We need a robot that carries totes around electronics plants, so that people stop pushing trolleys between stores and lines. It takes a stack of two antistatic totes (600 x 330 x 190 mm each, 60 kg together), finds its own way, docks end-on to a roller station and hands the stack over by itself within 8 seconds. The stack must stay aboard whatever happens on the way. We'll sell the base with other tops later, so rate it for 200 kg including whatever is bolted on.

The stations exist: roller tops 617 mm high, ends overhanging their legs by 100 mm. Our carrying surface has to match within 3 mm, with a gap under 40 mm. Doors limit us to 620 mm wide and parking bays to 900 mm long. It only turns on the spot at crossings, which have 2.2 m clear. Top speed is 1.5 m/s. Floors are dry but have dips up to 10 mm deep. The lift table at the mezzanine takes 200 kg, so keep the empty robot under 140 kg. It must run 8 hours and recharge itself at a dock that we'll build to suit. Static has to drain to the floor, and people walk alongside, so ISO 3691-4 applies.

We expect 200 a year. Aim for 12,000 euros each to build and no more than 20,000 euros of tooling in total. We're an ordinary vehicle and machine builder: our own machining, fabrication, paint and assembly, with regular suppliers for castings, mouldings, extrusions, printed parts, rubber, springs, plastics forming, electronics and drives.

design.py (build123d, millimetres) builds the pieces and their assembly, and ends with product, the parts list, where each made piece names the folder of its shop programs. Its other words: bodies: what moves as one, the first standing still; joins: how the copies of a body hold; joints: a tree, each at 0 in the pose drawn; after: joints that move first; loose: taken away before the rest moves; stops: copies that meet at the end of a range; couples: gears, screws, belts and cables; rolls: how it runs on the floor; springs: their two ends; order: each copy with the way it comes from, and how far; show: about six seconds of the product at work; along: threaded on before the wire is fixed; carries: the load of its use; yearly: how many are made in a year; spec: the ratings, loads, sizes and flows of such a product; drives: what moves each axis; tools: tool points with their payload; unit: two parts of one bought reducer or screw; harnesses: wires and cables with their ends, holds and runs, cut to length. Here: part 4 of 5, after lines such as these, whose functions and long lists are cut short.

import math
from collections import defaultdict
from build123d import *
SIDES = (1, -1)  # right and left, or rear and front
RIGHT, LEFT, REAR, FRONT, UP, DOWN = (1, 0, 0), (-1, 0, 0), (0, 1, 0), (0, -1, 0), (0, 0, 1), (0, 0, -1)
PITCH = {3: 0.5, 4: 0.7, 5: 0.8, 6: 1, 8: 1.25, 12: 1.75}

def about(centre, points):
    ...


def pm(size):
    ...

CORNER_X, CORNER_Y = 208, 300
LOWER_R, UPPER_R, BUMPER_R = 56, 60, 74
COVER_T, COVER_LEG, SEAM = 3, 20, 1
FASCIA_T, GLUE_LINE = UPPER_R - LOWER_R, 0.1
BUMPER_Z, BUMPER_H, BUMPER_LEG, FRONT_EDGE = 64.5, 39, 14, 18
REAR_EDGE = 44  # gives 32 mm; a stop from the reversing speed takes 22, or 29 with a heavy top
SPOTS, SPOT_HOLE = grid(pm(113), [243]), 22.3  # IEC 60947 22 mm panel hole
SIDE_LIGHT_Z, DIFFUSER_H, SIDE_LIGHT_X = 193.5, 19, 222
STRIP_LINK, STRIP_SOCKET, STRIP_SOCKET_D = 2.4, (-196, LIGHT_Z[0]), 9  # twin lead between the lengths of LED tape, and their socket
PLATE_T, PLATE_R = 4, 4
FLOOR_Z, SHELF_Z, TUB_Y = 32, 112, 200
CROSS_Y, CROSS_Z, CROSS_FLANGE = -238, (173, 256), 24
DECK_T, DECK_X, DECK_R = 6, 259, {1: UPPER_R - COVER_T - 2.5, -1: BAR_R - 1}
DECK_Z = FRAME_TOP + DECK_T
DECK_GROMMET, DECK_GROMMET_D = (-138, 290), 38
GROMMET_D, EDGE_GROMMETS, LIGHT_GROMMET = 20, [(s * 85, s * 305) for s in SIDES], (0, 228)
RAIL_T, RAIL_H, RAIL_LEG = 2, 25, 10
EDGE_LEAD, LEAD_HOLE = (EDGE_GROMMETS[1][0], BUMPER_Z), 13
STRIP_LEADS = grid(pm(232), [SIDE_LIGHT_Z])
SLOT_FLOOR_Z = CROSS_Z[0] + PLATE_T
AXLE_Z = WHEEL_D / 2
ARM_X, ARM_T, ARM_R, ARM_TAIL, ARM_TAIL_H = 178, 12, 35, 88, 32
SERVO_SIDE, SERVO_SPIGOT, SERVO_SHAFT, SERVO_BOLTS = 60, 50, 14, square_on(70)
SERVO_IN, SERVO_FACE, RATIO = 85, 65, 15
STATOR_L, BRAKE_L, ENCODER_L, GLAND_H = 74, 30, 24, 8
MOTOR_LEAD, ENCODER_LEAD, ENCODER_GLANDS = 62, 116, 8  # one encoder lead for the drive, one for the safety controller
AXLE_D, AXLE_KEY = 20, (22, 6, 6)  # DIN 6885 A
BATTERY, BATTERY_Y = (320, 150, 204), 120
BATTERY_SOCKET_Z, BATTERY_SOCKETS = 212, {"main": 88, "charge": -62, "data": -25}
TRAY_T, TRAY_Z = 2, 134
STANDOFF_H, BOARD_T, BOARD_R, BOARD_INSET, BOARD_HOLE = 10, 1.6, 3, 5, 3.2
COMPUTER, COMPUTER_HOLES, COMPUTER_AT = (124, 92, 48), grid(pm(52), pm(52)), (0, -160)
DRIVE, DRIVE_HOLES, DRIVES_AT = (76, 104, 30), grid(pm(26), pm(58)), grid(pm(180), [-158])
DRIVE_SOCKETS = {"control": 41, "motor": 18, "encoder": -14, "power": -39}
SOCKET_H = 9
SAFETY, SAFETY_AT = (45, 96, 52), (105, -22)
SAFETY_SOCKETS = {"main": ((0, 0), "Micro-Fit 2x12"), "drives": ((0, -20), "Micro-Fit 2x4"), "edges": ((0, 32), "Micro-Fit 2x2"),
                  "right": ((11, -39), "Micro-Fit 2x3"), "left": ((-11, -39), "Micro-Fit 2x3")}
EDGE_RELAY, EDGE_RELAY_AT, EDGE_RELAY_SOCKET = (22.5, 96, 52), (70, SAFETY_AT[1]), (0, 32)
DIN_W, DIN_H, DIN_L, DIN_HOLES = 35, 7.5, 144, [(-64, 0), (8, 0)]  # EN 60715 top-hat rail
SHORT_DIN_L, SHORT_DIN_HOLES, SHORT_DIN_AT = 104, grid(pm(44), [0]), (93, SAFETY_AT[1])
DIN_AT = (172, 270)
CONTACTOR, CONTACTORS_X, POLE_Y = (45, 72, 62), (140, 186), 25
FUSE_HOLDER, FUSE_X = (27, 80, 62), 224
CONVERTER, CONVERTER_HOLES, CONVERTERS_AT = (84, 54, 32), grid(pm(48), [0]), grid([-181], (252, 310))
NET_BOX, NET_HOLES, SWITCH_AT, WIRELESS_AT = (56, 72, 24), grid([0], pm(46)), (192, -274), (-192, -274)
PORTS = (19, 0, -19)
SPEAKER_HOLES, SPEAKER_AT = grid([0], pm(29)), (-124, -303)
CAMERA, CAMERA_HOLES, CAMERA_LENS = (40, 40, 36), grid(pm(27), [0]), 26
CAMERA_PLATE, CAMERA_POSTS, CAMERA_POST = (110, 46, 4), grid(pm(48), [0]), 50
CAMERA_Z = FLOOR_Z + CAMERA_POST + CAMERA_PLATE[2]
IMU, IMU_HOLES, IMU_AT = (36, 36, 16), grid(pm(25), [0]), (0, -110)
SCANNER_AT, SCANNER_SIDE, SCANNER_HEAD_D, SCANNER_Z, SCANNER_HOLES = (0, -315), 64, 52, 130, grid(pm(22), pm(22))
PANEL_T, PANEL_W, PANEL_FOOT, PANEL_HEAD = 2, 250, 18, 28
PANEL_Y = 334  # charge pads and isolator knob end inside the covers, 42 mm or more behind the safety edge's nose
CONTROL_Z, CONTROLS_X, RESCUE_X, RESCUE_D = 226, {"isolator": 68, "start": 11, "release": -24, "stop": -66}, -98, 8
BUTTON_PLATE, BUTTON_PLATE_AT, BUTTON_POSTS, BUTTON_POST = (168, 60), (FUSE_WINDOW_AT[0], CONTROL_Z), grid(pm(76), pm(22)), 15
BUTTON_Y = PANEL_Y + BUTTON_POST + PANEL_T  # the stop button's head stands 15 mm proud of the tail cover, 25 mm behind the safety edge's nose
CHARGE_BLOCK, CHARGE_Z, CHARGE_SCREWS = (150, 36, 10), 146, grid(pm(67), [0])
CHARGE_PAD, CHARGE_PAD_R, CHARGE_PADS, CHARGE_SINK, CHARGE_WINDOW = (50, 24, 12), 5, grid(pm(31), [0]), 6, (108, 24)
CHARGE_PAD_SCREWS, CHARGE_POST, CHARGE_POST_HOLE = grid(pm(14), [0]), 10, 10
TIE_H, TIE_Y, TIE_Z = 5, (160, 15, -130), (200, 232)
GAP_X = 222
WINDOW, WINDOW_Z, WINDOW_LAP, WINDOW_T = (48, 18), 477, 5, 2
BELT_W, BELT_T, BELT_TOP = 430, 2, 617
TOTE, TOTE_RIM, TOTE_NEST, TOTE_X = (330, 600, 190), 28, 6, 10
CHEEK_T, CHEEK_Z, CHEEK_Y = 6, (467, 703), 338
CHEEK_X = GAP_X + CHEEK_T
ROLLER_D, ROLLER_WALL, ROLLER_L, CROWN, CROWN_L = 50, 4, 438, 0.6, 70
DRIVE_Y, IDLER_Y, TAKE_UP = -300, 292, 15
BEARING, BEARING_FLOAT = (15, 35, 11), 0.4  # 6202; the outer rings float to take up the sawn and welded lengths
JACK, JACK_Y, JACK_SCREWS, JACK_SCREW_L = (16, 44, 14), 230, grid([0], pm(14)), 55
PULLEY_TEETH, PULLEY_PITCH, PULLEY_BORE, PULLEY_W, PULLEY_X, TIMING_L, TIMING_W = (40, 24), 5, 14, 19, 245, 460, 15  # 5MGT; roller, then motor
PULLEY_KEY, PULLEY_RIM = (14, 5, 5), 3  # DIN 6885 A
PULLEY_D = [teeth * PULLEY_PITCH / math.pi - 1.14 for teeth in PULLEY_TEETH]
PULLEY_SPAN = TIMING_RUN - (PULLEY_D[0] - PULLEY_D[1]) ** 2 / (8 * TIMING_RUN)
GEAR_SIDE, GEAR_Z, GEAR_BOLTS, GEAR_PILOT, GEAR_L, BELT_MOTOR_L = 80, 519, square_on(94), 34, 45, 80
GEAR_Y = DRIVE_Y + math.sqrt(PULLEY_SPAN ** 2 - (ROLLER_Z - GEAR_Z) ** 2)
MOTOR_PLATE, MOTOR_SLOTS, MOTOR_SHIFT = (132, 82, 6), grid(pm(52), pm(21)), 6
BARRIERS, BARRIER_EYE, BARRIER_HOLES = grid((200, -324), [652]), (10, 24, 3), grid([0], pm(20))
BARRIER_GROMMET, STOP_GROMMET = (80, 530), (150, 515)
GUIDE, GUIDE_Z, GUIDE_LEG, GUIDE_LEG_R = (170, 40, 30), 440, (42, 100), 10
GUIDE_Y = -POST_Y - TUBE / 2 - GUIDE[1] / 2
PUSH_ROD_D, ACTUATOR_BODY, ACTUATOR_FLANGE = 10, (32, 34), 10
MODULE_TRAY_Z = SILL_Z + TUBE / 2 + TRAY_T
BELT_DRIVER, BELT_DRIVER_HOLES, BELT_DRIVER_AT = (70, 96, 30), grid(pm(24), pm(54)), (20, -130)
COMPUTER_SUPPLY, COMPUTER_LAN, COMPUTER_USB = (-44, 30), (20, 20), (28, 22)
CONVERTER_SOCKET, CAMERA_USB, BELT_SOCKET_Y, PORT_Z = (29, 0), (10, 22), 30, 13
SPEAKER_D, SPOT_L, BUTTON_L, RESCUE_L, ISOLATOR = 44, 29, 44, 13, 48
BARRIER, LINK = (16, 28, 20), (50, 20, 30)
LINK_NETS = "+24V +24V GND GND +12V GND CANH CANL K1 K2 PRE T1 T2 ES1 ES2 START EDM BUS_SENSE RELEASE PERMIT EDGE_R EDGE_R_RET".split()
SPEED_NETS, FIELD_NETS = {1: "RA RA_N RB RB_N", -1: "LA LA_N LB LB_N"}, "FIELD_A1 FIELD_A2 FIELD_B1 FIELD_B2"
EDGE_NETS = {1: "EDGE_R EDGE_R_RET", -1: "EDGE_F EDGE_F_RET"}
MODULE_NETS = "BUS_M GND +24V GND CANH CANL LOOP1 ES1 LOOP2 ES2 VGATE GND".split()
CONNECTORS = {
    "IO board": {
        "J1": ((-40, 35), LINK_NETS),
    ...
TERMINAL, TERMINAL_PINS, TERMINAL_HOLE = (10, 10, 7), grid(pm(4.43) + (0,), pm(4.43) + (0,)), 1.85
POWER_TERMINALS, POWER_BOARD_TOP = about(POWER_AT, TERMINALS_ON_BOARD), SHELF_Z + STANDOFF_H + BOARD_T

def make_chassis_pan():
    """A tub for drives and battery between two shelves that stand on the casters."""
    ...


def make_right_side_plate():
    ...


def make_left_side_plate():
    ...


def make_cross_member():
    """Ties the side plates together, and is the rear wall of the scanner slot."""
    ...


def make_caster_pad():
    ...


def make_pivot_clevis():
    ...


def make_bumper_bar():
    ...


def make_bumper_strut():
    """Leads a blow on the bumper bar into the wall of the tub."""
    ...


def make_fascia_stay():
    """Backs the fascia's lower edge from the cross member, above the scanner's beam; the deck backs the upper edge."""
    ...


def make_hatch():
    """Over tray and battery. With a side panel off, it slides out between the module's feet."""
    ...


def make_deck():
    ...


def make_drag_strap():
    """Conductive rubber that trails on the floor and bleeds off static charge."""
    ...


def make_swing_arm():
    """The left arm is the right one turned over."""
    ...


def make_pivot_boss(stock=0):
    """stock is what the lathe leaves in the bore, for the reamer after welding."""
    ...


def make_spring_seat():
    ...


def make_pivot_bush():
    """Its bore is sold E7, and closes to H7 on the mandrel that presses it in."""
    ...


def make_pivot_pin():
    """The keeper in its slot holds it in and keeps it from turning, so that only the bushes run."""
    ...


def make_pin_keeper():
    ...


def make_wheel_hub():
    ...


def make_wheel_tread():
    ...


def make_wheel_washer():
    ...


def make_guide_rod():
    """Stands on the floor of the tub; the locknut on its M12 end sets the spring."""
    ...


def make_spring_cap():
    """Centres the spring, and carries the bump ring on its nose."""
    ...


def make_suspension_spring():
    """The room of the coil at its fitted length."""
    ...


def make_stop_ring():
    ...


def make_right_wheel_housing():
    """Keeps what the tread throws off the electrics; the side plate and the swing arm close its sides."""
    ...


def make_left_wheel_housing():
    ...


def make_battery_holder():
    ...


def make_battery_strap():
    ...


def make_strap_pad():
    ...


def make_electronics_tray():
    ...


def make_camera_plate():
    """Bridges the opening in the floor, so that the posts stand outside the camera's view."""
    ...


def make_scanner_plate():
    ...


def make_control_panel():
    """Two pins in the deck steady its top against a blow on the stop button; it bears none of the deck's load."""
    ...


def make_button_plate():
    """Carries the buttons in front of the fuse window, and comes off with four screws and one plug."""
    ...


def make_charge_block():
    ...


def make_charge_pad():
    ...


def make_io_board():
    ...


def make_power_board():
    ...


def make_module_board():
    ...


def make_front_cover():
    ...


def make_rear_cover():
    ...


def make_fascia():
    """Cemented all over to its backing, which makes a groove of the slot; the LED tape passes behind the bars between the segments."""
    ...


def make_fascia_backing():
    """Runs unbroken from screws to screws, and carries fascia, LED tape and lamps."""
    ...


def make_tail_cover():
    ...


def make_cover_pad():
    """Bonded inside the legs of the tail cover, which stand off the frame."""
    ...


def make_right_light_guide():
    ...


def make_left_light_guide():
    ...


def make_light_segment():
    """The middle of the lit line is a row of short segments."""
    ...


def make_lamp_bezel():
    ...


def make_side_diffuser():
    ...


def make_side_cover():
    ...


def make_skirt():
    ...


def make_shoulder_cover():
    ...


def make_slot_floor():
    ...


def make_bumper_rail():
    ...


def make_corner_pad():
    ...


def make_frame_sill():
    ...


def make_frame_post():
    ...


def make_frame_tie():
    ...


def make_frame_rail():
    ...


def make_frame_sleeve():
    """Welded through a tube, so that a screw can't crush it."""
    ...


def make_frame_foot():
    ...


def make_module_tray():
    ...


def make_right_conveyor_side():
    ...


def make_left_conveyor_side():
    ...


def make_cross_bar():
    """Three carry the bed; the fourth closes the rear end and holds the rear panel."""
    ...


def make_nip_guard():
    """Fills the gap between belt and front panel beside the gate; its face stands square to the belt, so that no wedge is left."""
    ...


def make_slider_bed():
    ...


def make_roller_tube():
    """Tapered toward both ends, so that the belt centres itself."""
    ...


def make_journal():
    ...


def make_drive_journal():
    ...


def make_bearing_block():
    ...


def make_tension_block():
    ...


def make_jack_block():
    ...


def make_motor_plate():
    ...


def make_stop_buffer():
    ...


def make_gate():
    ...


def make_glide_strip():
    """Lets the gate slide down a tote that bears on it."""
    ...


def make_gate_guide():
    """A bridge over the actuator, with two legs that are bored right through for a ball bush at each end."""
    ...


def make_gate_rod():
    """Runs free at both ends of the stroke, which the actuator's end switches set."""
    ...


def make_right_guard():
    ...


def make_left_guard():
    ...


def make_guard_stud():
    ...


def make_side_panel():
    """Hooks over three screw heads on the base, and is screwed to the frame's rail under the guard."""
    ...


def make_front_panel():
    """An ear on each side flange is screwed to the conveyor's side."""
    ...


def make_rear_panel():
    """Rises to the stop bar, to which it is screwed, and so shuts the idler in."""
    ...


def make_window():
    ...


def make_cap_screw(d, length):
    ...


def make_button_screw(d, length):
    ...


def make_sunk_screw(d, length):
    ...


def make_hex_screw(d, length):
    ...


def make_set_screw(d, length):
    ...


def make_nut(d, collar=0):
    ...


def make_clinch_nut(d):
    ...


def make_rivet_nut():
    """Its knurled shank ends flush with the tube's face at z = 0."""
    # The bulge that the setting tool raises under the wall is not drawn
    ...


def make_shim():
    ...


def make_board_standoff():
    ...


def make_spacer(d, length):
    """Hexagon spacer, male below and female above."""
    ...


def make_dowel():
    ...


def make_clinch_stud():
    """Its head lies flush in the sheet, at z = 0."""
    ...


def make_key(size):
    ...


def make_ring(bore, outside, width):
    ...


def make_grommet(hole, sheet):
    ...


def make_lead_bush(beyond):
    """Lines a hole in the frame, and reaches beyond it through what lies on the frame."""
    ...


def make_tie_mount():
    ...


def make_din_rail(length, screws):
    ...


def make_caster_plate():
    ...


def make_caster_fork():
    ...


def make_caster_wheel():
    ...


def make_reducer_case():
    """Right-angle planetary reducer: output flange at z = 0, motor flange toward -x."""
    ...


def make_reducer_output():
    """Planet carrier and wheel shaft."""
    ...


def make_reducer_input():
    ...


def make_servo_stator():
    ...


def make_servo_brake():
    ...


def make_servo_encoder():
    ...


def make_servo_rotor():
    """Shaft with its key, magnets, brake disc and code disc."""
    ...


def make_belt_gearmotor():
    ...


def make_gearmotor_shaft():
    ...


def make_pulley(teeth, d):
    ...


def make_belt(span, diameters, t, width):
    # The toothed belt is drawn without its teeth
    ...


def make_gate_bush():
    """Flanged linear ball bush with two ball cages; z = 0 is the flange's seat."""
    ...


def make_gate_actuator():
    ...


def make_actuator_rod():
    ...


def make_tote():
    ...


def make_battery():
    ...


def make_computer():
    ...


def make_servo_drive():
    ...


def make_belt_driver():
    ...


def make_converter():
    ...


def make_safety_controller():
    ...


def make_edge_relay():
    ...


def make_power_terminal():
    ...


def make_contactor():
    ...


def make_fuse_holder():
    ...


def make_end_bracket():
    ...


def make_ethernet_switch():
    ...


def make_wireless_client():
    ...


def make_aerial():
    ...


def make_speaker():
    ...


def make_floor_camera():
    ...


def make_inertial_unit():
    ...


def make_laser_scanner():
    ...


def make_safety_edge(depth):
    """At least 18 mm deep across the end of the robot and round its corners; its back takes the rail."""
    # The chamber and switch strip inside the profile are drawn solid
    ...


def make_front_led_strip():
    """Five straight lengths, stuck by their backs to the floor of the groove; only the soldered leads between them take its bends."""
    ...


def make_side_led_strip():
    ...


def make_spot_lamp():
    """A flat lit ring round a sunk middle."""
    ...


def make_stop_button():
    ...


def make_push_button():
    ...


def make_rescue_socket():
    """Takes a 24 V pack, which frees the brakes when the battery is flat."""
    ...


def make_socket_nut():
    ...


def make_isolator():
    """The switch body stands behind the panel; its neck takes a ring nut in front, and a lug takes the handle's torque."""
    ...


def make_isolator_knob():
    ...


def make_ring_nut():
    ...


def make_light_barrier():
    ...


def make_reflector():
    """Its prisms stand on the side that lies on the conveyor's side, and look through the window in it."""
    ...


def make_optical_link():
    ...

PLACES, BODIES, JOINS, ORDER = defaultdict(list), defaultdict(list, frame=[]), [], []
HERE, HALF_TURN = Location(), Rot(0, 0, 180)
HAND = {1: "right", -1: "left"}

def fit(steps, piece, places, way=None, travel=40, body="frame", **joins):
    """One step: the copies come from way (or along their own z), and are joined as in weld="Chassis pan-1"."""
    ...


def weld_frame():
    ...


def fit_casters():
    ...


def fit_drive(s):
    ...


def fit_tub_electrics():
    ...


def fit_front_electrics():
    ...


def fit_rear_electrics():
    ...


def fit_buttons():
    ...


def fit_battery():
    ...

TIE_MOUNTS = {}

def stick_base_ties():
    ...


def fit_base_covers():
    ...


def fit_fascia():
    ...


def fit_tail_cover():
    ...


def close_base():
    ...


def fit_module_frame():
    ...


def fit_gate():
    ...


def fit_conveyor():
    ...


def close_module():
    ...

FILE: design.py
def load_totes():
    lower = fit(ORDER, "Tote", Pos(TOTE_X, 0, BELT_TOP), UP, 120, "totes")
    fit(ORDER, "Tote", Pos(TOTE_X, 0, BELT_TOP + TOTE[2] - TOTE_NEST), body="totes", rests=lower)


weld_frame()
fit_casters()
for hand in SIDES:
    fit_drive(hand)
fit_front_electrics()
fit_tub_electrics()
fit_rear_electrics()
stick_base_ties()
fit_battery()
fit_buttons()
fit_base_covers()
fit_fascia()
fit_tail_cover()
close_base()
fit_module_frame()
fit_gate()
fit_conveyor()
close_module()
load_totes()


# ---- Wiring

# Rails: VBAT 48 V from the battery, by a 30 A fuse and the isolator. BUS 48 V behind two contactors in series:
#   20 A to each servo drive, 7.5 A to the belt driver. VCON 48 V 5 A to the converters, which give +24V 3.75 A and +12V 4 A.
#   VGATE 24 V 0.4 A for the gate's bridge, through an auxiliary contact of each contactor. The boards make their own 5 V and 3.3 V.
#   The charge pads feed the battery's charge port with 20 A through an ideal diode and a 25 A fuse: off the charger they are dead.
# Wheel motors, their brakes and encoders: the servo drives, by "motor" and "encoder"; the drives by "drive power" and "drive control".
# Belt motor and its Hall sensors: the belt driver, by "Belt motor". Gate actuator and its end switches: the module board, by "Gate".
# Three stop buttons ("Panel", "Right stop", "Left stop"), the edge relay and the scanner ("Front"): the safety controller.
#   It has the drives ramp down (SAFE), then takes their torque (STO) and drops the contactors ("Coils"), which cuts belt and gate too.
#   It resets only if both mirror contacts have closed (EDM). Precharge runs through the first contactor, so a stop cuts it as well.
#   The second contactor closes only on BUS_OK, which the IO board gives once the bus has reached 90% of the battery's voltage.
# Each safety edge has its own pair to the edge relay, whose two contacts stay closed only while it reads 8k2 on both: a press or a break opens them.
# The safety controller powers and reads each wheel's sin/cos encoder itself ("wheel speed"), and stops if the drive's count ("Speed") differs.
#   It picks the scanner's field by speed and holds the robot to that speed: 1.2 m at 1.5 m/s, 0.6 m at 0.8, 0.3 m from rest to 0.3.
#   A top that takes the loaded robot past 200 kg comes with its own settings: stops at 1 m/s2, and fields of 1.6, 0.75 and 0.35 m.
#   The station's outline is picked only on request (DOCK high and DOCK_N low, while the station's optical link answers), at 0.1 m/s at most.
#   Flanks and tail have no scanner: in reverse it allows 0.2 m/s, on the rear edge alone, and 0.1 m/s at the corners in a turn on the spot.
#   The flanks are bare between the corners, so routes turn only where 0.5 m is left free round the 920 mm circle (ISO 3691-4).
# The release button ("Panel") frees both brakes only while it is held, and the drives then have no torque. It is fed through the third contact
#   of the stop button beside it, from the rescue socket or from the safety controller (PERMIT), which cuts it on a stop, an edge or over 0.3 m/s.
# Inertial unit, lamps and speaker: IO board. Light barriers and optical link: module board. Camera and scanner data: computer.
HARNESSES = []
COLOURS = {"GND": "black", "CHARGE_N": "black", "+24V": "red", "+12V": "yellow", "+5V": "orange", "CANH": "yellow", "CANL": "green",
           "U": "brown", "V": "grey", "W": "blue"}
SIGNAL_COLOURS = ("white", "blue", "violet", "grey", "brown", "pink")
MAIN_WIRE, MAIN_AMPS = "6 mm2 silicone", 24
CHARGE_WIRE, CHARGE_AMPS = "AWG12 silicone", 20  # the wire bears 38 A
BELT_AMPS = 4.9
SPEED_CABLE = ("4x0.14 twisted pair cable", 3.9)
IO, POWER, MODULE = CONNECTORS


def header(board, ref, **more):
    return {"board": f"{board}-1", "ref": ref, **more}


def plug(on, by, at, out=UP, row=RIGHT, **more):
    return {"on": on, "by": by, "at": at, "out": out, "row": row, **more}


def ties(bundle, *keys):
    """Cable ties on their mounts, for a bundle of this diameter."""
    mounts = {key: TIE_MOUNTS[key] for key in keys}
    return {key: {"tie": name, "at": tuple(at + way * (TIE_H + bundle / 2)), "along": along} for key, (name, at, way, along) in mounts.items()}


def wires(a, b, nets, size="AWG24", amps=0.2, pins=(1, 1)):
    """Single wires on pins that follow each other, from the first pins given."""
    colour = lambda k, net: COLOURS.get(net, "red" if amps > 1 else SIGNAL_COLOURS[k % len(SIGNAL_COLOURS)])
    return [[net, f"{a}.{pins[0] + k}", f"{b}.{pins[1] + k}", f"{size} {colour(k, net)}", amps] for k, net in enumerate(nets.split())]


def cable(a, b, nets, kind="2x0.22 twisted pair cable", d=3, amps=0.1, pins=(1, 1)):
    cores = [[net, start.split(".")[1], end.split(".")[1], colour.strip(), amps] for net, start, end, colour, _ in wires(a, b, nets, "", amps, pins)]
    return {"kind": kind, "d": d, "from": a, "to": b, "cores": cores}


def harness(name, after, ends, runs, single=(), cables=(), holds=()):
    HARNESSES.append({"name": name, "after": after, "ends": ends, "holds": dict(holds), "runs": runs, "wires": list(single), "cables": list(cables)})


def battery_plug(name, by):
    return plug("Battery-1", by, (BATTERY_SOCKETS[name], BATTERY_Y + BATTERY[1] / 2 + SOCKET_H, BATTERY_SOCKET_Z), REAR)


def drive_plug(s, name, by):
    k = SIDES.index(s)
    return plug(f"Servo drive-{k + 1}", by, (DRIVES_AT[k][0], DRIVES_AT[k][1] + DRIVE_SOCKETS[name], TRAY_Z + DRIVE[2] + SOCKET_H))


def safety_plug(name, **more):
    at, by = SAFETY_SOCKETS[name]
    return plug("Safety controller-1", by, (*about(SAFETY_AT, [at])[0], TRAY_Z + DIN_H + SAFETY[2] + SOCKET_H), **more)


def button_terminals(piece, k=1):
    back = Plane(PLACES[piece][k - 1] * Pos(0, 0, -BUTTON_L))
    return plug(f"{piece}-{k}", "ferrule", tuple(back.origin), [round(-c) for c in back.z_dir], pitch=3.5)


def wire_main_circuit():
    top = SHELF_Z + DIN_H + CONTACTOR[2]
    units = {"Fuse holder-1": FUSE_X, "Contactor-1": CONTACTORS_X[1], "Contactor-2": CONTACTORS_X[0]}
    pole = lambda copy, s, **more: plug(copy, "ferrule", (units[copy], DIN_AT[1] + s * POLE_Y, top), **more)
    stud = lambda k: plug(f"Power terminal-{k}", "ring M5", (*POWER_TERMINALS[k - 1], POWER_BOARD_TOP + TERMINAL[2]), RIGHT, UP)
    x, y = CONTROLS_X["isolator"], PANEL_Y - PANEL_T - ISOLATOR / 2
    switch_in = plug("Isolator-1", "ferrule", (x + ISOLATOR / 2, y, CONTROL_Z), RIGHT, REAR)
    switch_out = plug("Isolator-1", "ferrule", (x, y, CONTROL_Z - ISOLATOR / 2), DOWN)
    for name, net, a, b, way in (
            ("Fuse to isolator", "FUSED", pole("Fuse holder-1", 1), switch_in, [170, (205, 315, 224)]),
            ("Isolator to board", "VBAT", switch_out, stud(1), [95, (80, 312, 160)]),
            ("Board to contactor", "VBAT", stud(3), pole("Contactor-1", 1), [230, (95, 285, 160), (110, 295, 205), (160, 297, 230)]),
            ("Contactor bridge", "MID", pole("Contactor-1", -1), pole("Contactor-2", -1), [80]),
            ("Contactor to board", "BUS", pole("Contactor-2", 1), stud(4), [155, (120, 280, 205), (98, 265, 160)])):
        harness(name, "@control panel", {"a": a, "b": b}, [["a", *way, "b"]], wires("a", "b", net, MAIN_WIRE, MAIN_AMPS))
    coils = {f"k{k}": plug(f"Contactor-{k}", "Micro-Fit 2x4", (units[f"Contactor-{k}"], DIN_AT[1], top + 1), keyed="lead lengths") for k in (1, 2)}
    links = (("board", "k1", "K1 GND", 1, 1), ("board", "k2", "K2 GND", 3, 1), ("board", "k1", "PRE_IN PRE_OUT", 9, 7),
             ("board", "k1", "T1", 5, 3), ("k1", "k2", "EDM_MID", 4, 3), ("k2", "board", "EDM", 4, 6),
             ("board", "k1", "+24V", 7, 5), ("k1", "k2", "GATE_MID", 6, 5), ("k2", "board", "VGATE", 6, 8))
    harness("Coils", "@control panel", {"board": header(POWER, "J9"), **coils},
            [{"via": ["board", 200, (-20, 273, 185), (60, 272, 225), "fork"], "cover": "sleeve"}, ["fork", 105, "k1"], ["fork", 60, "k2"]],
            [wire for a, b, nets, *pins in links for wire in wires(a, b, nets, amps=0.4, pins=pins)],
            holds={"fork": {"at": (105, 272, 232), "along": RIGHT}})
    harness("Battery", "@battery strap", {"pack": battery_plug("main", "SB50 2"), "fuse": pole("Fuse holder-1", -1), "board": stud(2)},
            [["pack", 185, (125, 255, 222), (195, 245, 232), "fuse"], ["pack", 130, (80, 258, 190), (82, 240, 150), "board"]],
            wires("pack", "board", "GND", MAIN_WIRE, MAIN_AMPS) + wires("pack", "fuse", "PACK", MAIN_WIRE, MAIN_AMPS, (2, 1)))
    post_end = PANEL_Y + CHARGE_BLOCK[2] - CHARGE_SINK - CHARGE_POST
    pads = {f"pad{k}": plug(f"Terminal post-{k}", "ring M4", (x, post_end, CHARGE_Z), UP, FRONT) for k, (x, _) in enumerate(CHARGE_PADS, 1)}
    harness("Charge pads", "@control panel", {"board": header(POWER, "J14"), **pads},
            [["board", 175, (-48, 290, 190), (5, 312, 194), "pad1"], ["board", 110, (-54, 295, 184), "pad2"]],
            wires("board", "pad2", "CHARGE_N", CHARGE_WIRE, CHARGE_AMPS) + wires("board", "pad1", "PADS", CHARGE_WIRE, CHARGE_AMPS, (2, 1)))
    harness("Charge", "@battery strap",
            {"pack": battery_plug("charge", "XT60 2"), "board": header(POWER, "J15", keyed="the only XT60 with pins on the board")},
            [["pack", 90, "board"]], wires("pack", "board", "CHARGE_N CHARGE", CHARGE_WIRE, CHARGE_AMPS))
    harness("Battery data", "@battery strap", {"pack": battery_plug("data", "JST XH 2"), "board": header(POWER, "J12")},
            [["pack", 100, "board"]], cables=[cable("pack", "board", "CANH CANL")])


def wire_rear():
    sockets = {volts: plug(f"Converter {volts[1:]} V-1", "Mini-Fit 2x2", (*about(at, [CONVERTER_SOCKET])[0], SHELF_Z + CONVERTER[2] + SOCKET_H),
                           keyed="coded housings")
               for volts, at in zip(("v24", "v12"), CONVERTERS_AT)}
    harness("Converters", "Converter 12 V-1", {"board": header(POWER, "J7"), **sockets},
            [["board", 115, (-125, 272, 190), "v24"], ["board", 105, (-125, 300, 190), "v12"]],
            wires("board", "v24", "VCON GND +24V GND", "AWG18", 3) + wires("board", "v12", "VCON GND +12V GND", "AWG18", 2.1, (5, 1)))
    controls = {"stop": button_terminals("Stop button"), "start": button_terminals("Start button"), "release": button_terminals("Release switch"),
                "rescue": plug("Rescue socket-1", "solder", (RESCUE_X, BUTTON_Y - RESCUE_L, CONTROL_Z), FRONT, pitch=3.5)}
    links = (("board", "stop", "VBRAKE", 7, 5), ("stop", "release", "BRAKE_FEED", 6, 1), ("release", "board", "RELEASE", 2, 8),
             ("board", "rescue", "RESCUE GND", 9, 1))
    harness("Panel", "@button plate", {"board": header(POWER, "J10"), **controls},
            [{"via": ["board", 80, "fork"], "cover": "sleeve"}, ["fork", 55, "stop"], ["fork", 120, (-30, 268, 238), "start"], ["fork", 80, "release"],
             ["fork", 90, "rescue"]],
            wires("board", "stop", "T1 LOOP1 T2 LOOP2", "AWG22") + wires("board", "start", "+24V START", "AWG22", pins=(5, 1))
            + [wire for a, b, nets, *pins in links for wire in wires(a, b, nets, "AWG22", 0.6, pins)],
            holds={"fork": {"at": (-72, 272, 205), "along": UP}})
    harness("Link", TIE_MOUNTS["link1"][0], {"power": header(POWER, "J8"), "io": header(IO, "J1")},
            [{"via": ["power", 260, (-110, 255, 205), (-215, 230, 232), "link0", 113, "link1", 215, (-205, 15, 230), (-130, 13, 210), "io"],
              "cover": "braid"}],
            wires("power", "io", "+24V +24V GND GND +12V GND", "AWG20", 2.1) + wires("power", "io", " ".join(LINK_NETS[8:]), amps=0.6, pins=(9, 9)),
            [cable("power", "io", "CANH CANL", pins=(7, 7))], ties(9.4, "link0", "link1"))


def wire_drive(s):
    hand, k, after = HAND[s], SIDES.index(s) + 1, TIE_MOUNTS["link1"][0]
    keys = [f"{hand}{n}" for n in range(3)]
    harness(f"{hand.title()} drive power", after, {"board": header(POWER, f"J{4 + k}", keyed="labels"), "drive": drive_plug(s, "power", "XT60 2")},
            [{"via": ["board", 290 if s > 0 else 300, (s * 45, 217, 182), (s * 130, 212, 188), (s * 215, 208, 195), keys[0], 148, keys[1], 148,
                      keys[2], 128, (s * 215, -195, 220), "drive"],
              "cover": "twisted", "dressed": True}],
            wires("board", "drive", f"GND BUS_{hand[0].upper()}", "AWG14 silicone", 10), holds=ties(7.4, *keys))
    harness(f"{hand.title()} drive control", after,
            {"board": header(IO, f"J{2 + k}", keyed="lead lengths"), "drive": drive_plug(s, "control", "Micro-Fit 2x6")},
            [["board", 170, (20, -55, 190), "control", 125, (152, -92, 190), "drive"] if s > 0 else ["board", 140, (-155, -75, 205), "drive"]],
            wires("board", "drive", "+24V GND", "AWG22", 0.5) + wires("board", "drive", "STO1 STO2 SAFE RELEASE", amps=0.3, pins=(5, 5)),
            [cable("board", "drive", "CANH CANL", pins=(3, 3)), cable("board", "drive", SPEED_NETS[s], *SPEED_CABLE, pins=(9, 9))],
            ties(7.4, "control") if s > 0 else ())
    x, top = s * (ARM_X - SERVO_IN), AXLE_Z + SERVO_SIDE / 2 + GLAND_H
    motor_y, encoder_y = -SERVO_FACE - MOTOR_LEAD, -SERVO_FACE - ENCODER_LEAD
    harness(f"{hand.title()} motor", after,
            {"motor": plug(f"Servo stator-{k}", "lead", (x, motor_y, top)), "drive": drive_plug(s, "motor", "pluggable 5.08 5")},
            [{"via": ["motor", 220, (x, motor_y, 185), (s * 136, -134, 230), "drive"], "cover": "braid"}],
            wires("motor", "drive", "U V W", "AWG16 silicone", 10) + wires("motor", "drive", "BRAKE BRAKE_RETURN", "AWG22 silicone", 0.3, (4, 4)))
    outer, inner = (x + s * step for step in pm(ENCODER_GLANDS))
    harness(f"{hand.title()} encoder", after,
            {"motor": plug(f"Servo encoder-{k}", "lead", (outer, encoder_y, top)), "drive": drive_plug(s, "encoder", "Micro-Fit 2x4")},
            [["motor", 215, (outer, encoder_y, 185), (s * 140, -176, 230), "drive"]],
            cables=[cable("motor", "drive", "+5V GND A+ A- B+ B- Z+ Z-", "8x0.08 screened robot cable", 4.6)])
    way = [260, (inner, encoder_y, 185), (92, -120, 245)] if s > 0 else [135, "speed0", 62, "speed1", 230, (72, -170, 215), (78, -105, 245)]
    harness(f"{hand.title()} wheel speed", after,
            {"motor": plug(f"Servo encoder-{k}", "lead", (inner, encoder_y, top)), "unit": safety_plug(hand, keyed="coded housings")},
            [["motor", *way, "unit"]], cables=[cable("motor", "unit", "+5V GND SIN+ SIN- COS+ COS-", "6x0.08 screened robot cable", 4.2)],
            holds=() if s > 0 else ties(4.2, "speed0", "speed1"))


def wire_tray():
    after, (x, y) = TIE_MOUNTS["link1"][0], COMPUTER_AT
    harness("Safety", after, {"board": header(IO, "J2"), "unit": safety_plug("main")},
            [{"via": ["board", 205, (-10, 0, 215), (60, -20, 240), "unit"], "cover": "braid"}],
            wires("board", "unit", "+24V GND", "AWG22", 1) + wires("board", "unit", " ".join(CONNECTORS[IO]["J2"][1][2:]), amps=0.6, pins=(3, 3)))
    harness("Speed", after, {"board": header(IO, "J12", keyed="red housing"), "unit": safety_plug("drives")},
            [["board", 200, (0, -16, 210), (65, -38, 242), "unit"]],
            cables=[cable("board", "unit", SPEED_NETS[s], *SPEED_CABLE, pins=(pin, pin)) for s, pin in zip(SIDES, (1, 5))])
    relay = plug("Edge relay-1", "Micro-Fit 2x5", (*about(EDGE_RELAY_AT, [EDGE_RELAY_SOCKET])[0], TRAY_Z + DIN_H + EDGE_RELAY[2] + SOCKET_H))
    harness("Edge relay", after, {"board": header(IO, "J13"), "relay": relay, "unit": safety_plug("edges")},
            [{"via": ["board", 215, (-50, 25, 205), (25, 22, 238), "relay"], "cover": "sleeve"}, ["relay", 65, "unit"]],
            wires("board", "relay", " ".join(CONNECTORS[IO]["J13"][1]), amps=0.1) + wires("relay", "unit", "T3 BUMP1 T4 BUMP2", amps=0.1, pins=(7, 1)))
    supply = plug("Computer-1", "Micro-Fit 2x2", (*about(COMPUTER_AT, [COMPUTER_SUPPLY])[0], TRAY_Z + COMPUTER[2] + SOCKET_H))
    harness("Computer", after, {"board": header(IO, "J5"), "unit": supply}, [["board", 135, (-46, -95, 225), "unit"]],
            wires("board", "unit", "+12V GND", "AWG20", 2.1), [cable("board", "unit", "CANH CANL", pins=(3, 3))])
    imu = plug("Inertial unit-1", "JST XH 4", (*IMU_AT, FLOOR_Z + IMU[2] + SOCKET_H))
    harness("Inertial unit", "Inertial unit-1", {"unit": imu, "board": header(IO, "J8", after=after)},
            [{"via": ["unit", 175, (10, -72, 105), (14, -75, 150), (0, -62, 175), "board"], "cover": "sleeve"}],
            wires("unit", "board", "+5V GND IMU_TX IMU_RX", "AWG26", 0.1))
    camera = plug("Floor camera-1", "USB-C", (CAMERA_USB[0], -CAMERA[1] / 2 - 1, CAMERA_Z + CAMERA_USB[1]), FRONT)
    usb = plug("Computer-1", "USB-C", (x + COMPUTER_USB[0], y + COMPUTER[1] / 2 + 1, TRAY_Z + COMPUTER_USB[1]), REAR, after=after)
    harness("Camera", "Inertial unit-1", {"a": camera, "b": usb}, [["a", 85, (20, -67, 130), "b"]],
            cables=[{"kind": "USB cable", "d": 3.5, "from": "a", "to": "b", "amps": 0.4}])


def wire_front():
    after, port_z = TIE_MOUNTS["link1"][0], SHELF_Z + PORT_Z
    scanner = lambda s: plug("Laser scanner-1", "lead", (s * SCANNER_SIDE / 2, SCANNER_AT[1] + 20, SCANNER_Z + 18), (s, 0, 0), REAR)
    computer = plug("Computer-1", "RJ45", (COMPUTER_AT[0] + COMPUTER_LAN[0], COMPUTER_AT[1] - COMPUTER[1] / 2 - 1, TRAY_Z + COMPUTER_LAN[1]), FRONT)
    wireless = plug("Wireless client-1", "RJ45", (WIRELESS_AT[0] + NET_BOX[0] / 2 + 1, WIRELESS_AT[1] + PORTS[0], port_z), RIGHT, REAR)
    for (name, end, length), port in zip((("Computer", computer, 150), ("Wireless", wireless, 295), ("Scanner", scanner(1), 120)), PORTS):
        switch = plug("Ethernet switch-1", "RJ45", (SWITCH_AT[0] - NET_BOX[0] / 2 - 1, SWITCH_AT[1] + port, port_z), LEFT, REAR,
                      keyed="any port serves")
        harness(f"{name} network", after, {"a": end, "b": switch}, [["a", length, "b"]],
                cables=[{"kind": "Cat6 slim patch cable", "d": 3.8, "from": "a", "to": "b"}])
    top = SHELF_Z + NET_BOX[2] + SOCKET_H
    rim = SPEAKER_D / math.sqrt(8)
    ends = {"board": header(IO, "J6", keyed="lead lengths"), "scanner": scanner(-1),
            "switch": plug("Ethernet switch-1", "JST XH 2", (*SWITCH_AT, top)),
            "wireless": plug("Wireless client-1", "JST XH 2", (*WIRELESS_AT, top)),
            "speaker": plug("Speaker-1", "lead", (SPEAKER_AT[0] + rim, SPEAKER_AT[1] + rim, SHELF_Z + 12), (1, 1, 0), UP)}
    harness("Front", after, ends,
            [{"via": ["board", 125, (-123, -85, 180), "front0", 85, "fork"], "cover": "braid"}, ["fork", 95, (-165, -270, 164), "wireless"],
             ["fork", 75, (-100, -268, 130), "speaker"],
             ["fork", 125, (-80, -285, 148), "scanner"], ["fork", 105, (-100, -252, 136), "front1", 143, "front2", 130, (160, -245, 155), "switch"]],
            wires("board", "switch", "+24V GND", "AWG22", pins=(9, 1)) + wires("board", "wireless", "+24V GND", "AWG22", pins=(11, 1))
            + wires("board", "speaker", "+24V HORN", "AWG22", pins=(13, 1)),
            [cable("board", "scanner", f"+24V GND OSSD1 OSSD2 {FIELD_NETS}", "8x0.14 cable", 4.9, 0.2)],
            {**ties(8.2, "front0"), **ties(3.2, "front1", "front2"), "fork": {"at": (-127, -235, 145), "along": FRONT}})


def wire_skin():
    back = CORNER_Y + LOWER_R + RAIL_T
    edge = lambda s, copy: plug(copy, "JST PH 2", (-s * EDGE_LEAD[0], s * back, BUMPER_Z), (0, -s, 0))
    harness("Front edge", "@battery strap", {"edge": edge(-1, "Safety edge-1"), "board": header(IO, "J9")},
            [["edge", 350, (-85, -320, 70), (-85, -305, 112), (-78, -275, 138), (-67, -215, 142), (-67, -110, 140), "edge0", 105, (-150, -70, 165),
              "board"]],
            cables=[cable("edge", "board", EDGE_NETS[-1], "2x0.22 cable")], holds=ties(3, "edge0"))
    harness("Rear edge", "Converter 12 V-1", {"edge": edge(1, "Rear safety edge-1"), "board": header(POWER, "J13", keyed="red housing")},
            [["edge", 220, (85, 320, 70), (85, 305, 112), (72, 324, 132), "edge1", 130, (-25, 324, 130), (-50, 322, 155), "board"]],
            cables=[cable("edge", "board", EDGE_NETS[1], "2x0.22 cable")], holds=ties(3, "edge1"))
    face = -CORNER_Y - UPPER_R
    lamps = {"strip": plug("Front LED strip-1", "JST PA 2", (STRIP_SOCKET[0], face + FASCIA_T, STRIP_SOCKET[1]), REAR),
             **{f"spot{k}": plug(f"Spot lamp-{k}", "ferrule", (x, face + SPOT_L, z), REAR, pitch=8) for k, (x, z) in enumerate(SPOTS, 1)}}
    harness("Fascia", "@battery strap", {"board": header(IO, "J7", keyed="lead lengths"), **lamps},
            [{"via": ["board", 280, (-85, -100, 205), (-55, -175, 222), (0, -215, 228), "fork"], "cover": "braid"},
             ["fork", 265, (-75, -290, 230), (-170, -295, 226), "strip"],
             ["fork", 170, (85, -270, 238), "spot1"], ["fork", 170, (-85, -270, 238), "spot2"]],
            wires("board", "strip", "+24V LED_F") + wires("board", "spot1", "+24V SPOTS", pins=(3, 1))
            + wires("board", "spot2", "+24V SPOTS", pins=(5, 1)),
            holds={"fork": {"at": (0, -265, LIGHT_GROMMET[1]), "along": FRONT}})
    for k, (s, hand) in enumerate(HAND.items()):
        strip, outer, inner = plug(f"Side LED strip-{k + 1}", "lead", (STRIP_LEADS[k][0], CROSS_Y, SIDE_LIGHT_Z),
                                   REAR), f"{hand} outer", f"{hand} inner"
        way = [295, (25, -195, 215), (-22, -110, 200), (-60, -75, 190)] if s > 0 else [225, (-70, -190, 205), (-72, -90, 190)]
        harness(f"{hand.title()} light", f"Side LED strip-{k + 1}", {"strip": strip, "board": header(IO, f"J{10 + k}", keyed="labels")},
                [{"via": ["strip", 75, (s * 226, -220, 205), outer, 90, inner, *way, "board"], "cover": "twisted"}],
                wires("strip", "board", f"+24V LED_{hand[0].upper()}"), holds=ties(2.8, outer, inner))


def wire_module():
    after = TIE_MOUNTS["riser"][0]
    pair = {"by": "Mini-Fit 2x6", "at": (*DECK_GROMMET, DECK_Z + 50), "row": RIGHT}  # base and module part here, behind the rear panel
    single = wires("board", "pair", "BUS_M GND", "AWG18", BELT_AMPS) + wires("board", "pair", "+24V GND", "AWG18", 2, (3, 3))
    single += wires("board", "pair", " ".join(MODULE_NETS[6:]), amps=0.4, pins=(7, 7))
    bus = [cable("board", "pair", "CANH CANL", pins=(5, 5))]
    harness("Deck", "@battery strap", {"board": header(POWER, "J11"), "pair": {**pair, "out": DOWN, "mates": "Module.pair"}},
            [{"via": ["board", 200, (-100, 238, 190), (-125, 272, 235), (*DECK_GROMMET, 266), "pair"], "cover": "braid"}], single, bus)
    harness("Module", after, {"board": header(MODULE, "J1"), "pair": {**pair, "out": UP, "mates": "Deck.pair"}},
            [{"via": ["pair", 200, (-115, 275, 380), (-75, 245, 335), "riser", 120, (-45, 175, 355), "board"], "cover": "braid"}], single, bus,
            ties(8.8, "riser"))
    x, y = BELT_DRIVER_AT
    driver = lambda s, by: plug("Belt driver-1", by, (x, y + s * BELT_SOCKET_Y, MODULE_TRAY_Z + BELT_DRIVER[2] + SOCKET_H))
    harness("Belt driver", after, {"board": header(MODULE, "J2"), "unit": driver(1, "Micro-Fit 2x3")},
            [["board", 115, (20, 50, 350), "belt", 130, (20, -70, 368), "unit"]],
            wires("board", "unit", "BUS_M GND", "AWG18", BELT_AMPS) + wires("board", "unit", "RUN REVERSE SPEED ALARM", pins=(3, 3)),
            holds=ties(4.6, "belt"))
    motor = plug("Belt gearmotor-1", "lead", (GAP_X - MOTOR_PLATE[2] - GEAR_L - BELT_MOTOR_L, GEAR_Y, GEAR_Z - 20), LEFT, REAR)
    harness("Belt motor", "@conveyor", {"motor": motor, "unit": driver(-1, "Micro-Fit 2x4")}, [{"via": ["motor", 195, "unit"], "cover": "sleeve"}],
            wires("motor", "unit", "U V W", "AWG18", BELT_AMPS) + wires("motor", "unit", "+5V GND HALL_A HALL_B HALL_C", "AWG26", 0.1, (4, 4)))
    gate = plug("Gate actuator-1", "lead", (0, GUIDE_Y + ACTUATOR_BODY[1] / 2, GUIDE_Z - 110), REAR)
    harness("Gate", "@gate", {"unit": gate, "board": header(MODULE, "J3")}, [["unit", 125, "gate0", 143, "gate1", 130, (-20, 55, 345), "board"]],
            cables=[cable("unit", "board", "GATE_A GATE_B +24V RAISED LOWERED", "5x0.25 cable", 4.4, 0.25)], holds=ties(4.4, "gate0", "gate1"))
    link = plug("Optical link-1", "lead", (-LINK[0] / 2, GUIDE_Y - GUIDE[1] / 2 - LINK[2] / 2, WINDOW_Z), LEFT, REAR)
    harness("Optical link", "@gate", {"unit": link, "board": header(MODULE, "J5", keyed="lead lengths")},
            [["unit", 315, (-92, -315, 470), (-102, -275, 400), "optical0", 143, "optical1", 140, (-48, 55, 348), "board"]],
            cables=[cable("unit", "board", "+24V GND LINK_TX LINK_RX", "4x0.25 cable", 4)], holds=ties(4, "optical0", "optical1"))
    eyes = {f"eye{k}": plug(f"Light barrier-{k + 1}", "lead", (-CHEEK_X - BARRIER[2] / 2, y - s * BARRIER[0] / 2, z), (0, -s, 0), UP)
            for k, (s, (y, z)) in enumerate(zip(SIDES, BARRIERS))}
    harness("Light barriers", TIE_MOUNTS["barrier0"][0], {"board": header(MODULE, "J4"), **eyes},
            [["board", 315, (-120, 85, 420), (-195, *BARRIER_GROMMET), "fork"], ["fork", 100, "barrier0", 90, "eye0"],
             ["fork", 90, "barrier1", 143, "barrier2", 148, "barrier3", 82, "eye1"]],
            cables=[cable("board", f"eye{k}", "+24V GND " + net, "3x0.25 cable", 3.6, pins=(3 * k + 1, 1))
                    for k, net in enumerate(("TOTE_R", "TOTE_F"))],
            holds={**ties(3.6, *(f"barrier{k}" for k in range(4))), "fork": {"at": (-CHEEK_X - 8, *BARRIER_GROMMET), "along": LEFT}})
    for k, (s, hand) in enumerate(HAND.items()):
        ref, tie, outside = f"J{6 + k}", f"{hand} stop", s * (CHEEK_X + 28)
        harness(tie.capitalize(), TIE_MOUNTS[tie][0], {"board": header(MODULE, ref, keyed="red housing"), "stop": button_terminals("Stop button", k + 2)},
                [{"via": ["board", 375 if s > 0 else 410, (s * 80, 148, 430), (s * 195, *STOP_GROMMET), (s * 236, *STOP_GROMMET), tie,
                          175 if s > 0 else 200, (outside, 240, 560), (outside, 244, 615), "stop"], "cover": "sleeve"}],
                wires("board", "stop", " ".join(CONNECTORS[MODULE][ref][1]), "AWG22"), holds=ties(4.4, tie))


wire_main_circuit()
wire_rear()
for hand in SIDES:
    wire_drive(hand)
wire_tray()

wire_front()
wire_skin()
wire_module()


def copies(piece, part):
    return [place * part for place in PLACES[piece]]


if __name__ == "__main__":
    assembly = Compound(children=[
        *copies("Chassis pan", make_chassis_pan()),  # Chassis pan
        *copies("Caster pad", make_caster_pad()),  # Caster pad
        *copies("Pivot clevis", make_pivot_clevis()),  # Pivot clevis
        *copies("Right side plate", make_right_side_plate()),  # Right side plate
        *copies("Left side plate", make_left_side_plate()),  # Left side plate
        *copies("Cross member", make_cross_member()),  # Cross member
        *copies("Fascia stay", make_fascia_stay()),  # Fascia stay
        *copies("Bumper bar", make_bumper_bar()),  # Bumper bar
        *copies("Bumper strut", make_bumper_strut()),  # Bumper strut
        *copies("Guide rod", make_guide_rod()),  # Guide rod
        *copies("Stop ring", make_stop_ring()),  # Stop ring
        *copies("Swing arm", make_swing_arm()),  # Swing arm
        *copies("Pivot boss", make_pivot_boss()),  # Pivot boss
        *copies("Spring seat", make_spring_seat()),  # Spring seat
        *copies("Pivot bush", make_pivot_bush()),  # Pivot bush
        *copies("Pivot pin", make_pivot_pin()),  # Pivot pin
        *copies("Pin keeper", make_pin_keeper()),  # Pin keeper
        *copies("Wheel hub", make_wheel_hub()),  # Wheel hub
        *copies("Wheel tread", make_wheel_tread()),  # Wheel tread
        *copies("Wheel washer", make_wheel_washer()),  # Wheel washer
        *copies("Right wheel housing", make_right_wheel_housing()),  # Right wheel housing
        *copies("Left wheel housing", make_left_wheel_housing()),  # Left wheel housing
        *copies("Suspension spring", make_suspension_spring()),  # Suspension spring
        *copies("Spring cap", make_spring_cap()),  # Spring cap
        *copies("Scanner plate", make_scanner_plate()),  # Scanner plate
        *copies("Camera plate", make_camera_plate()),  # Camera plate
        *copies("Battery holder", make_battery_holder()),  # Battery holder
        *copies("Drag strap", make_drag_strap()),  # Drag strap
        *copies("Electronics tray", make_electronics_tray()),  # Electronics tray
        *copies("IO board", make_io_board()),  # IO board
        *copies("Power board", make_power_board()),  # Power board
        *copies("Control panel", make_control_panel()),  # Control panel
        *copies("Button plate", make_button_plate()),  # Button plate
        *copies("Charge block", make_charge_block()),  # Charge block
        *copies("Charge pad", make_charge_pad()),  # Charge pad
        *copies("Battery strap", make_battery_strap()),  # Battery strap
        *copies("Strap pad", make_strap_pad()),  # Strap pad
        *copies("Slot floor", make_slot_floor()),  # Slot floor
        *copies("Front cover", make_front_cover()),  # Front cover
        *copies("Corner pad", make_corner_pad()),  # Corner pad
        *copies("Bumper rail", make_bumper_rail()),  # Bumper rail
        *copies("Rear cover", make_rear_cover()),  # Rear cover
        *copies("Skirt", make_skirt()),  # Skirt
        *copies("Side cover", make_side_cover()),  # Side cover
        *copies("Side diffuser", make_side_diffuser()),  # Side diffuser
        *copies("Fascia", make_fascia()),  # Fascia
        *copies("Fascia backing", make_fascia_backing()),  # Fascia backing
        *copies("Cover pad", make_cover_pad()),  # Cover pad
        *copies("Right light guide", make_right_light_guide()),  # Right light guide
        *copies("Left light guide", make_left_light_guide()),  # Left light guide
        *copies("Light segment", make_light_segment()),  # Light segment
        *copies("Lamp bezel", make_lamp_bezel()),  # Lamp bezel
        *copies("Tail cover", make_tail_cover()),  # Tail cover
        *copies("Deck", make_deck()),  # Deck
        *copies("Hatch", make_hatch()),  # Hatch
        *copies("Shoulder cover", make_shoulder_cover()),  # Shoulder cover
        *copies("Frame sill", make_frame_sill()),  # Frame sill
        *copies("Frame post", make_frame_post()),  # Frame post
        *copies("Frame rail", make_frame_rail()),  # Frame rail
        *copies("Frame sleeve", make_frame_sleeve()),  # Frame sleeve
        *copies("Frame tie", make_frame_tie()),  # Frame tie
        *copies("Frame foot", make_frame_foot()),  # Frame foot
        *copies("Module tray", make_module_tray()),  # Module tray
        *copies("Module board", make_module_board()),  # Module board
        *copies("Gate guide", make_gate_guide()),  # Gate guide
        *copies("Gate rod", make_gate_rod()),  # Gate rod
        *copies("Gate", make_gate()),  # Gate
        *copies("Glide strip", make_glide_strip()),  # Glide strip
        *copies("Roller tube", make_roller_tube()),  # Roller tube
        *copies("Drive journal", make_drive_journal()),  # Drive journal
        *copies("Journal", make_journal()),  # Journal
        *copies("Right conveyor side", make_right_conveyor_side()),  # Right conveyor side
        *copies("Left conveyor side", make_left_conveyor_side()),  # Left conveyor side
        *copies("Cross bar", make_cross_bar()),  # Cross bar
        *copies("Nip guard", make_nip_guard()),  # Nip guard
        *copies("Slider bed", make_slider_bed()),  # Slider bed
        *copies("Stop buffer", make_stop_buffer()),  # Stop buffer
        *copies("Motor plate", make_motor_plate()),  # Motor plate
        *copies("Bearing block", make_bearing_block()),  # Bearing block
        *copies("Tension block", make_tension_block()),  # Tension block
        *copies("Jack block", make_jack_block()),  # Jack block
        *copies("Front panel", make_front_panel()),  # Front panel
        *copies("Window", make_window()),  # Window
        *copies("Rear panel", make_rear_panel()),  # Rear panel
        *copies("Side panel", make_side_panel()),  # Side panel
        *copies("Right guard", make_right_guard()),  # Right guard
        *copies("Left guard", make_left_guard()),  # Left guard
        *copies("Guard stud", make_guard_stud()),  # Guard stud
        *copies("Grommet", make_grommet(GROMMET_D, PLATE_T)),  # Grommet
        *copies("Lead bush", make_lead_bush(COVER_T + RAIL_T)),  # Lead bush
        *copies("Short lead bush", make_lead_bush(0)),  # Short lead bush
        *copies("Caster plate", make_caster_plate()),  # Caster plate
        *copies("Caster fork", make_caster_fork()),  # Caster fork
        *copies("Caster wheel", make_caster_wheel()),  # Caster wheel
        *copies("Reducer case", make_reducer_case()),  # Reducer case
        *copies("Reducer output", make_reducer_output()),  # Reducer output
        *copies("Reducer input", make_reducer_input()),  # Reducer input
        *copies("Servo stator", make_servo_stator()),  # Servo stator
        *copies("Servo brake", make_servo_brake()),  # Servo brake
        *copies("Servo encoder", make_servo_encoder()),  # Servo encoder
        *copies("Servo rotor", make_servo_rotor()),  # Servo rotor
        *copies("Wheel key", make_key(AXLE_KEY)),  # Wheel key
        *copies("Tie mount", make_tie_mount()),  # Tie mount
        *copies("Ethernet switch", make_ethernet_switch()),  # Ethernet switch
        *copies("Wireless client", make_wireless_client()),  # Wireless client
        *copies("Aerial", make_aerial()),  # Aerial
        *copies("Speaker", make_speaker()),  # Speaker
        *copies("Laser scanner", make_laser_scanner()),  # Laser scanner
        *copies("Spacer M4x50", make_spacer(4, CAMERA_POST)),  # Spacer M4x50
        *copies("Floor camera", make_floor_camera()),  # Floor camera
        *copies("Inertial unit", make_inertial_unit()),  # Inertial unit
        *copies("Spacer M4x100", make_spacer(4, TRAY_Z - TRAY_T - FLOOR_Z)),  # Spacer M4x100
        *copies("Spacer M4x20", make_spacer(4, TRAY_Z - TRAY_T - SHELF_Z)),  # Spacer M4x20
        *copies("Spacer M4x15", make_spacer(4, BUTTON_POST)),  # Spacer M4x15
        *copies("Board standoff", make_board_standoff()),  # Board standoff
        *copies("Computer", make_computer()),  # Computer
        *copies("Servo drive", make_servo_drive()),  # Servo drive
        *copies("Short mounting rail", make_din_rail(SHORT_DIN_L, SHORT_DIN_HOLES)),  # Short mounting rail
        *copies("Safety controller", make_safety_controller()),  # Safety controller
        *copies("Edge relay", make_edge_relay()),  # Edge relay
        *copies("Mounting rail", make_din_rail(DIN_L, DIN_HOLES)),  # Mounting rail
        *copies("Fuse holder", make_fuse_holder()),  # Fuse holder
        *copies("Contactor", make_contactor()),  # Contactor
        *copies("End bracket", make_end_bracket()),  # End bracket
        *copies("Spacer M3x10", make_spacer(3, STANDOFF_H)),  # Spacer M3x10
        *copies("Power terminal", make_power_terminal()),  # Power terminal
        *copies("Converter 24 V", make_converter()),  # Converter 24 V
        *copies("Converter 12 V", make_converter()),  # Converter 12 V
        *copies("Isolator", make_isolator()),  # Isolator
        *copies("Ring nut", make_ring_nut()),  # Ring nut
        *copies("Isolator knob", make_isolator_knob()),  # Isolator knob
        *copies("Start button", make_push_button()),  # Start button
        *copies("Stop button", make_stop_button()),  # Stop button
        *copies("Release switch", make_push_button()),  # Release switch
        *copies("Rescue socket", make_rescue_socket()),  # Rescue socket
        *copies("Socket nut", make_socket_nut()),  # Socket nut
        *copies("Terminal post", make_spacer(4, CHARGE_POST)),  # Terminal post
        *copies("Battery", make_battery()),  # Battery
        *copies("Spacer M4x65", make_spacer(4, SLOT_FLOOR_Z - SHELF_Z)),  # Spacer M4x65
        *copies("Clinch stud", make_clinch_stud()),  # Clinch stud
        *copies("Safety edge", make_safety_edge(FRONT_EDGE)),  # Safety edge
        *copies("Rear safety edge", make_safety_edge(REAR_EDGE)),  # Rear safety edge
        *copies("Side LED strip", make_side_led_strip()),  # Side LED strip
        *copies("Front LED strip", make_front_led_strip()),  # Front LED strip
        *copies("Spot lamp", make_spot_lamp()),  # Spot lamp
        *copies("Dowel", make_dowel()),  # Dowel
        *copies("Deck grommet", make_grommet(DECK_GROMMET_D, DECK_T)),  # Deck grommet
        *copies("Rivet nut", make_rivet_nut()),  # Rivet nut
        *copies("Belt driver", make_belt_driver()),  # Belt driver
        *copies("Gate bush", make_gate_bush()),  # Gate bush
        *copies("Gate actuator", make_gate_actuator()),  # Gate actuator
        *copies("Actuator rod", make_actuator_rod()),  # Actuator rod
        *copies("Optical link", make_optical_link()),  # Optical link
        *copies("Belt gearmotor", make_belt_gearmotor()),  # Belt gearmotor
        *copies("Gearmotor shaft", make_gearmotor_shaft()),  # Gearmotor shaft
        *copies("Conveyor belt", make_belt(IDLER_Y - DRIVE_Y, [ROLLER_D] * 2, BELT_T, BELT_W)),  # Conveyor belt
        *copies("Bearing inner ring", make_ring(BEARING[0], 21.4, BEARING[2])),  # Bearing inner ring
        *copies("Bearing outer ring", make_ring(21.5, *BEARING[1:])),  # Bearing outer ring
        *copies("Pulley key", make_key(PULLEY_KEY)),  # Pulley key
        *copies("Roller pulley", make_pulley(PULLEY_TEETH[0], PULLEY_D[0])),  # Roller pulley
        *copies("Pulley", make_pulley(PULLEY_TEETH[1], PULLEY_D[1])),  # Pulley
        *copies("Timing belt", make_belt(PULLEY_SPAN, PULLEY_D, 1.7, TIMING_W)),  # Timing belt
        *copies("Light barrier", make_light_barrier()),  # Light barrier
        *copies("Reflector", make_reflector()),  # Reflector
        *copies("Side grommet", make_grommet(GROMMET_D, CHEEK_T)),  # Side grommet
        *copies("Shim", make_shim()),  # Shim
        *copies("Tote", make_tote()),  # Tote
        *copies("Black screw M4x12", make_button_screw(4, 12)),  # Black screw M4x12
        *copies("Black screw M4x8", make_button_screw(4, 8)),  # Black screw M4x8
        *copies("Button screw M4x10", make_button_screw(4, 10)),  # Button screw M4x10
        *copies("Button screw M4x5", make_button_screw(4, 5)),  # Button screw M4x5
        *copies("Button screw M4x6", make_button_screw(4, 6)),  # Button screw M4x6
        *copies("Button screw M5x12", make_button_screw(5, 12)),  # Button screw M5x12
        *copies("Button screw M5x6", make_button_screw(5, 6)),  # Button screw M5x6
        *copies("Button screw M6x16", make_button_screw(6, 16)),  # Button screw M6x16
        *copies("Cap screw M3x6", make_cap_screw(3, 6)),  # Cap screw M3x6
        *copies("Cap screw M4x10", make_cap_screw(4, 10)),  # Cap screw M4x10
        *copies("Cap screw M4x12", make_cap_screw(4, 12)),  # Cap screw M4x12
        *copies("Cap screw M4x16", make_cap_screw(4, 16)),  # Cap screw M4x16
        *copies("Cap screw M4x40", make_cap_screw(4, 40)),  # Cap screw M4x40
        *copies("Cap screw M4x8", make_cap_screw(4, 8)),  # Cap screw M4x8
        *copies("Cap screw M5x10", make_cap_screw(5, 10)),  # Cap screw M5x10
        *copies("Cap screw M5x12", make_cap_screw(5, 12)),  # Cap screw M5x12
        *copies("Cap screw M5x16", make_cap_screw(5, 16)),  # Cap screw M5x16
        *copies("Cap screw M5x20", make_cap_screw(5, 20)),  # Cap screw M5x20
        *copies("Cap screw M5x50", make_cap_screw(5, 50)),  # Cap screw M5x50
        *copies("Cap screw M5x8", make_cap_screw(5, 8)),  # Cap screw M5x8
        *copies("Cap screw M6x16", make_cap_screw(6, 16)),  # Cap screw M6x16
        *copies("Cap screw M6x20", make_cap_screw(6, 20)),  # Cap screw M6x20
        *copies("Cap screw M6x40", make_cap_screw(6, 40)),  # Cap screw M6x40
        *copies("Cap screw M8x16", make_cap_screw(8, 16)),  # Cap screw M8x16
        *copies("Cap screw M8x20", make_cap_screw(8, 20)),  # Cap screw M8x20
        *copies("Clinch nut M4", make_clinch_nut(4)),  # Clinch nut M4
        *copies("Clinch nut M5", make_clinch_nut(5)),  # Clinch nut M5
        *copies("Clinch nut M6", make_clinch_nut(6)),  # Clinch nut M6
        *copies("Clinch nut M8", make_clinch_nut(8)),  # Clinch nut M8
        *copies("Cover screw M4x8", make_button_screw(4, 8)),  # Cover screw M4x8
        *copies("Jack screw", make_hex_screw(6, JACK_SCREW_L)),  # Jack screw
        *copies("Levelling screw", make_hex_screw(5, 30)),  # Levelling screw
        *copies("Locknut M12", make_nut(12, collar=3.6)),  # Locknut M12
        *copies("Locknut M5", make_nut(5, collar=1.5)),  # Locknut M5
        *copies("Nut M5", make_nut(5)),  # Nut M5
        *copies("Nut M6", make_nut(6)),  # Nut M6
        *copies("Set screw M4x6", make_set_screw(4, 6)),  # Set screw M4x6
        *copies("Sunk screw M3x6", make_sunk_screw(3, 6)),  # Sunk screw M3x6
        *copies("Sunk screw M4x16", make_sunk_screw(4, 16)),  # Sunk screw M4x16
        *copies("Sunk screw M5x20", make_sunk_screw(5, 20)),  # Sunk screw M5x20
        *copies("Sunk screw M6x16", make_sunk_screw(6, 16)),  # Sunk screw M6x16
        *copies("Sunk screw M8x16", make_sunk_screw(8, 16)),  # Sunk screw M8x16
        *copies("Terminal screw", make_cap_screw(4, 8)),  # Terminal screw
    ])


def made(folder, material, finish, **more):
    return {"folder": folder, "material": material, "finish": finish, **more}


def unit(name, finish, grams, material="steel", **more):
    return {"bought": name, "finish": finish, "grams": grams, "material": material, **more}


def threads(places, d, depth, male=False, pitch=None):
    return [{"male": male, "d": d, "pitch": pitch or PITCH[d], "from": list(p.position), "to": list((p * Pos(0, 0, -depth)).position)}
            for p in places]


def spacer(d, length, grams, material="steel", finish="zinc steel"):
    both = threads([HERE], d, PLATE_T, male=True) + threads([Pos(0, 0, length)], d, 2 * d + 1)
    return unit(f"hexagon spacer M{d} x {length}, male-female", finish, grams, material, threads=both)


def hinge(name, on, moves, at, axis=RIGHT, **more):
    return {"name": name, "type": "hinge", "on": on, "moves": moves, "at": at, "axis": axis, **more}


S235, DC01, AL6061, AL5052 = "mild steel S235", "steel DC01", "aluminium 6061-T6", "aluminium 5052-H32"
WHITE, BLACK, BLUE, GREY = "#dcdcd8 paint", "#1b1b1d paint", "#39b4ff plastic", "#55565a rubber"
CASTER = "swivel castor 75 mm, 150 kg, double ball race, conductive tread"
REDUCER = "right-angle planetary reducer, size 60, 15:1, 50 N m, sealed output bearings"
SERVO = "brushless servo motor 48 V 400 W, 1.27 N m at 3000 rpm, with 24 V spring brake, 2500-line encoder and SIL 2 sin/cos encoder"
GEARMOTOR = "brushless gear motor 48 V 200 W, 0.64 N m at 3000 rpm, 20:1, keyed shaft 14 x 48, with Hall sensors"
ACTUATOR = "self-locking linear actuator 24 V 6 W, 50 N, 70 N at stall, 50 mm stroke, with end switches and their signals"
WIRELESS = "wireless client 24 V 4 W with two stub aerials"
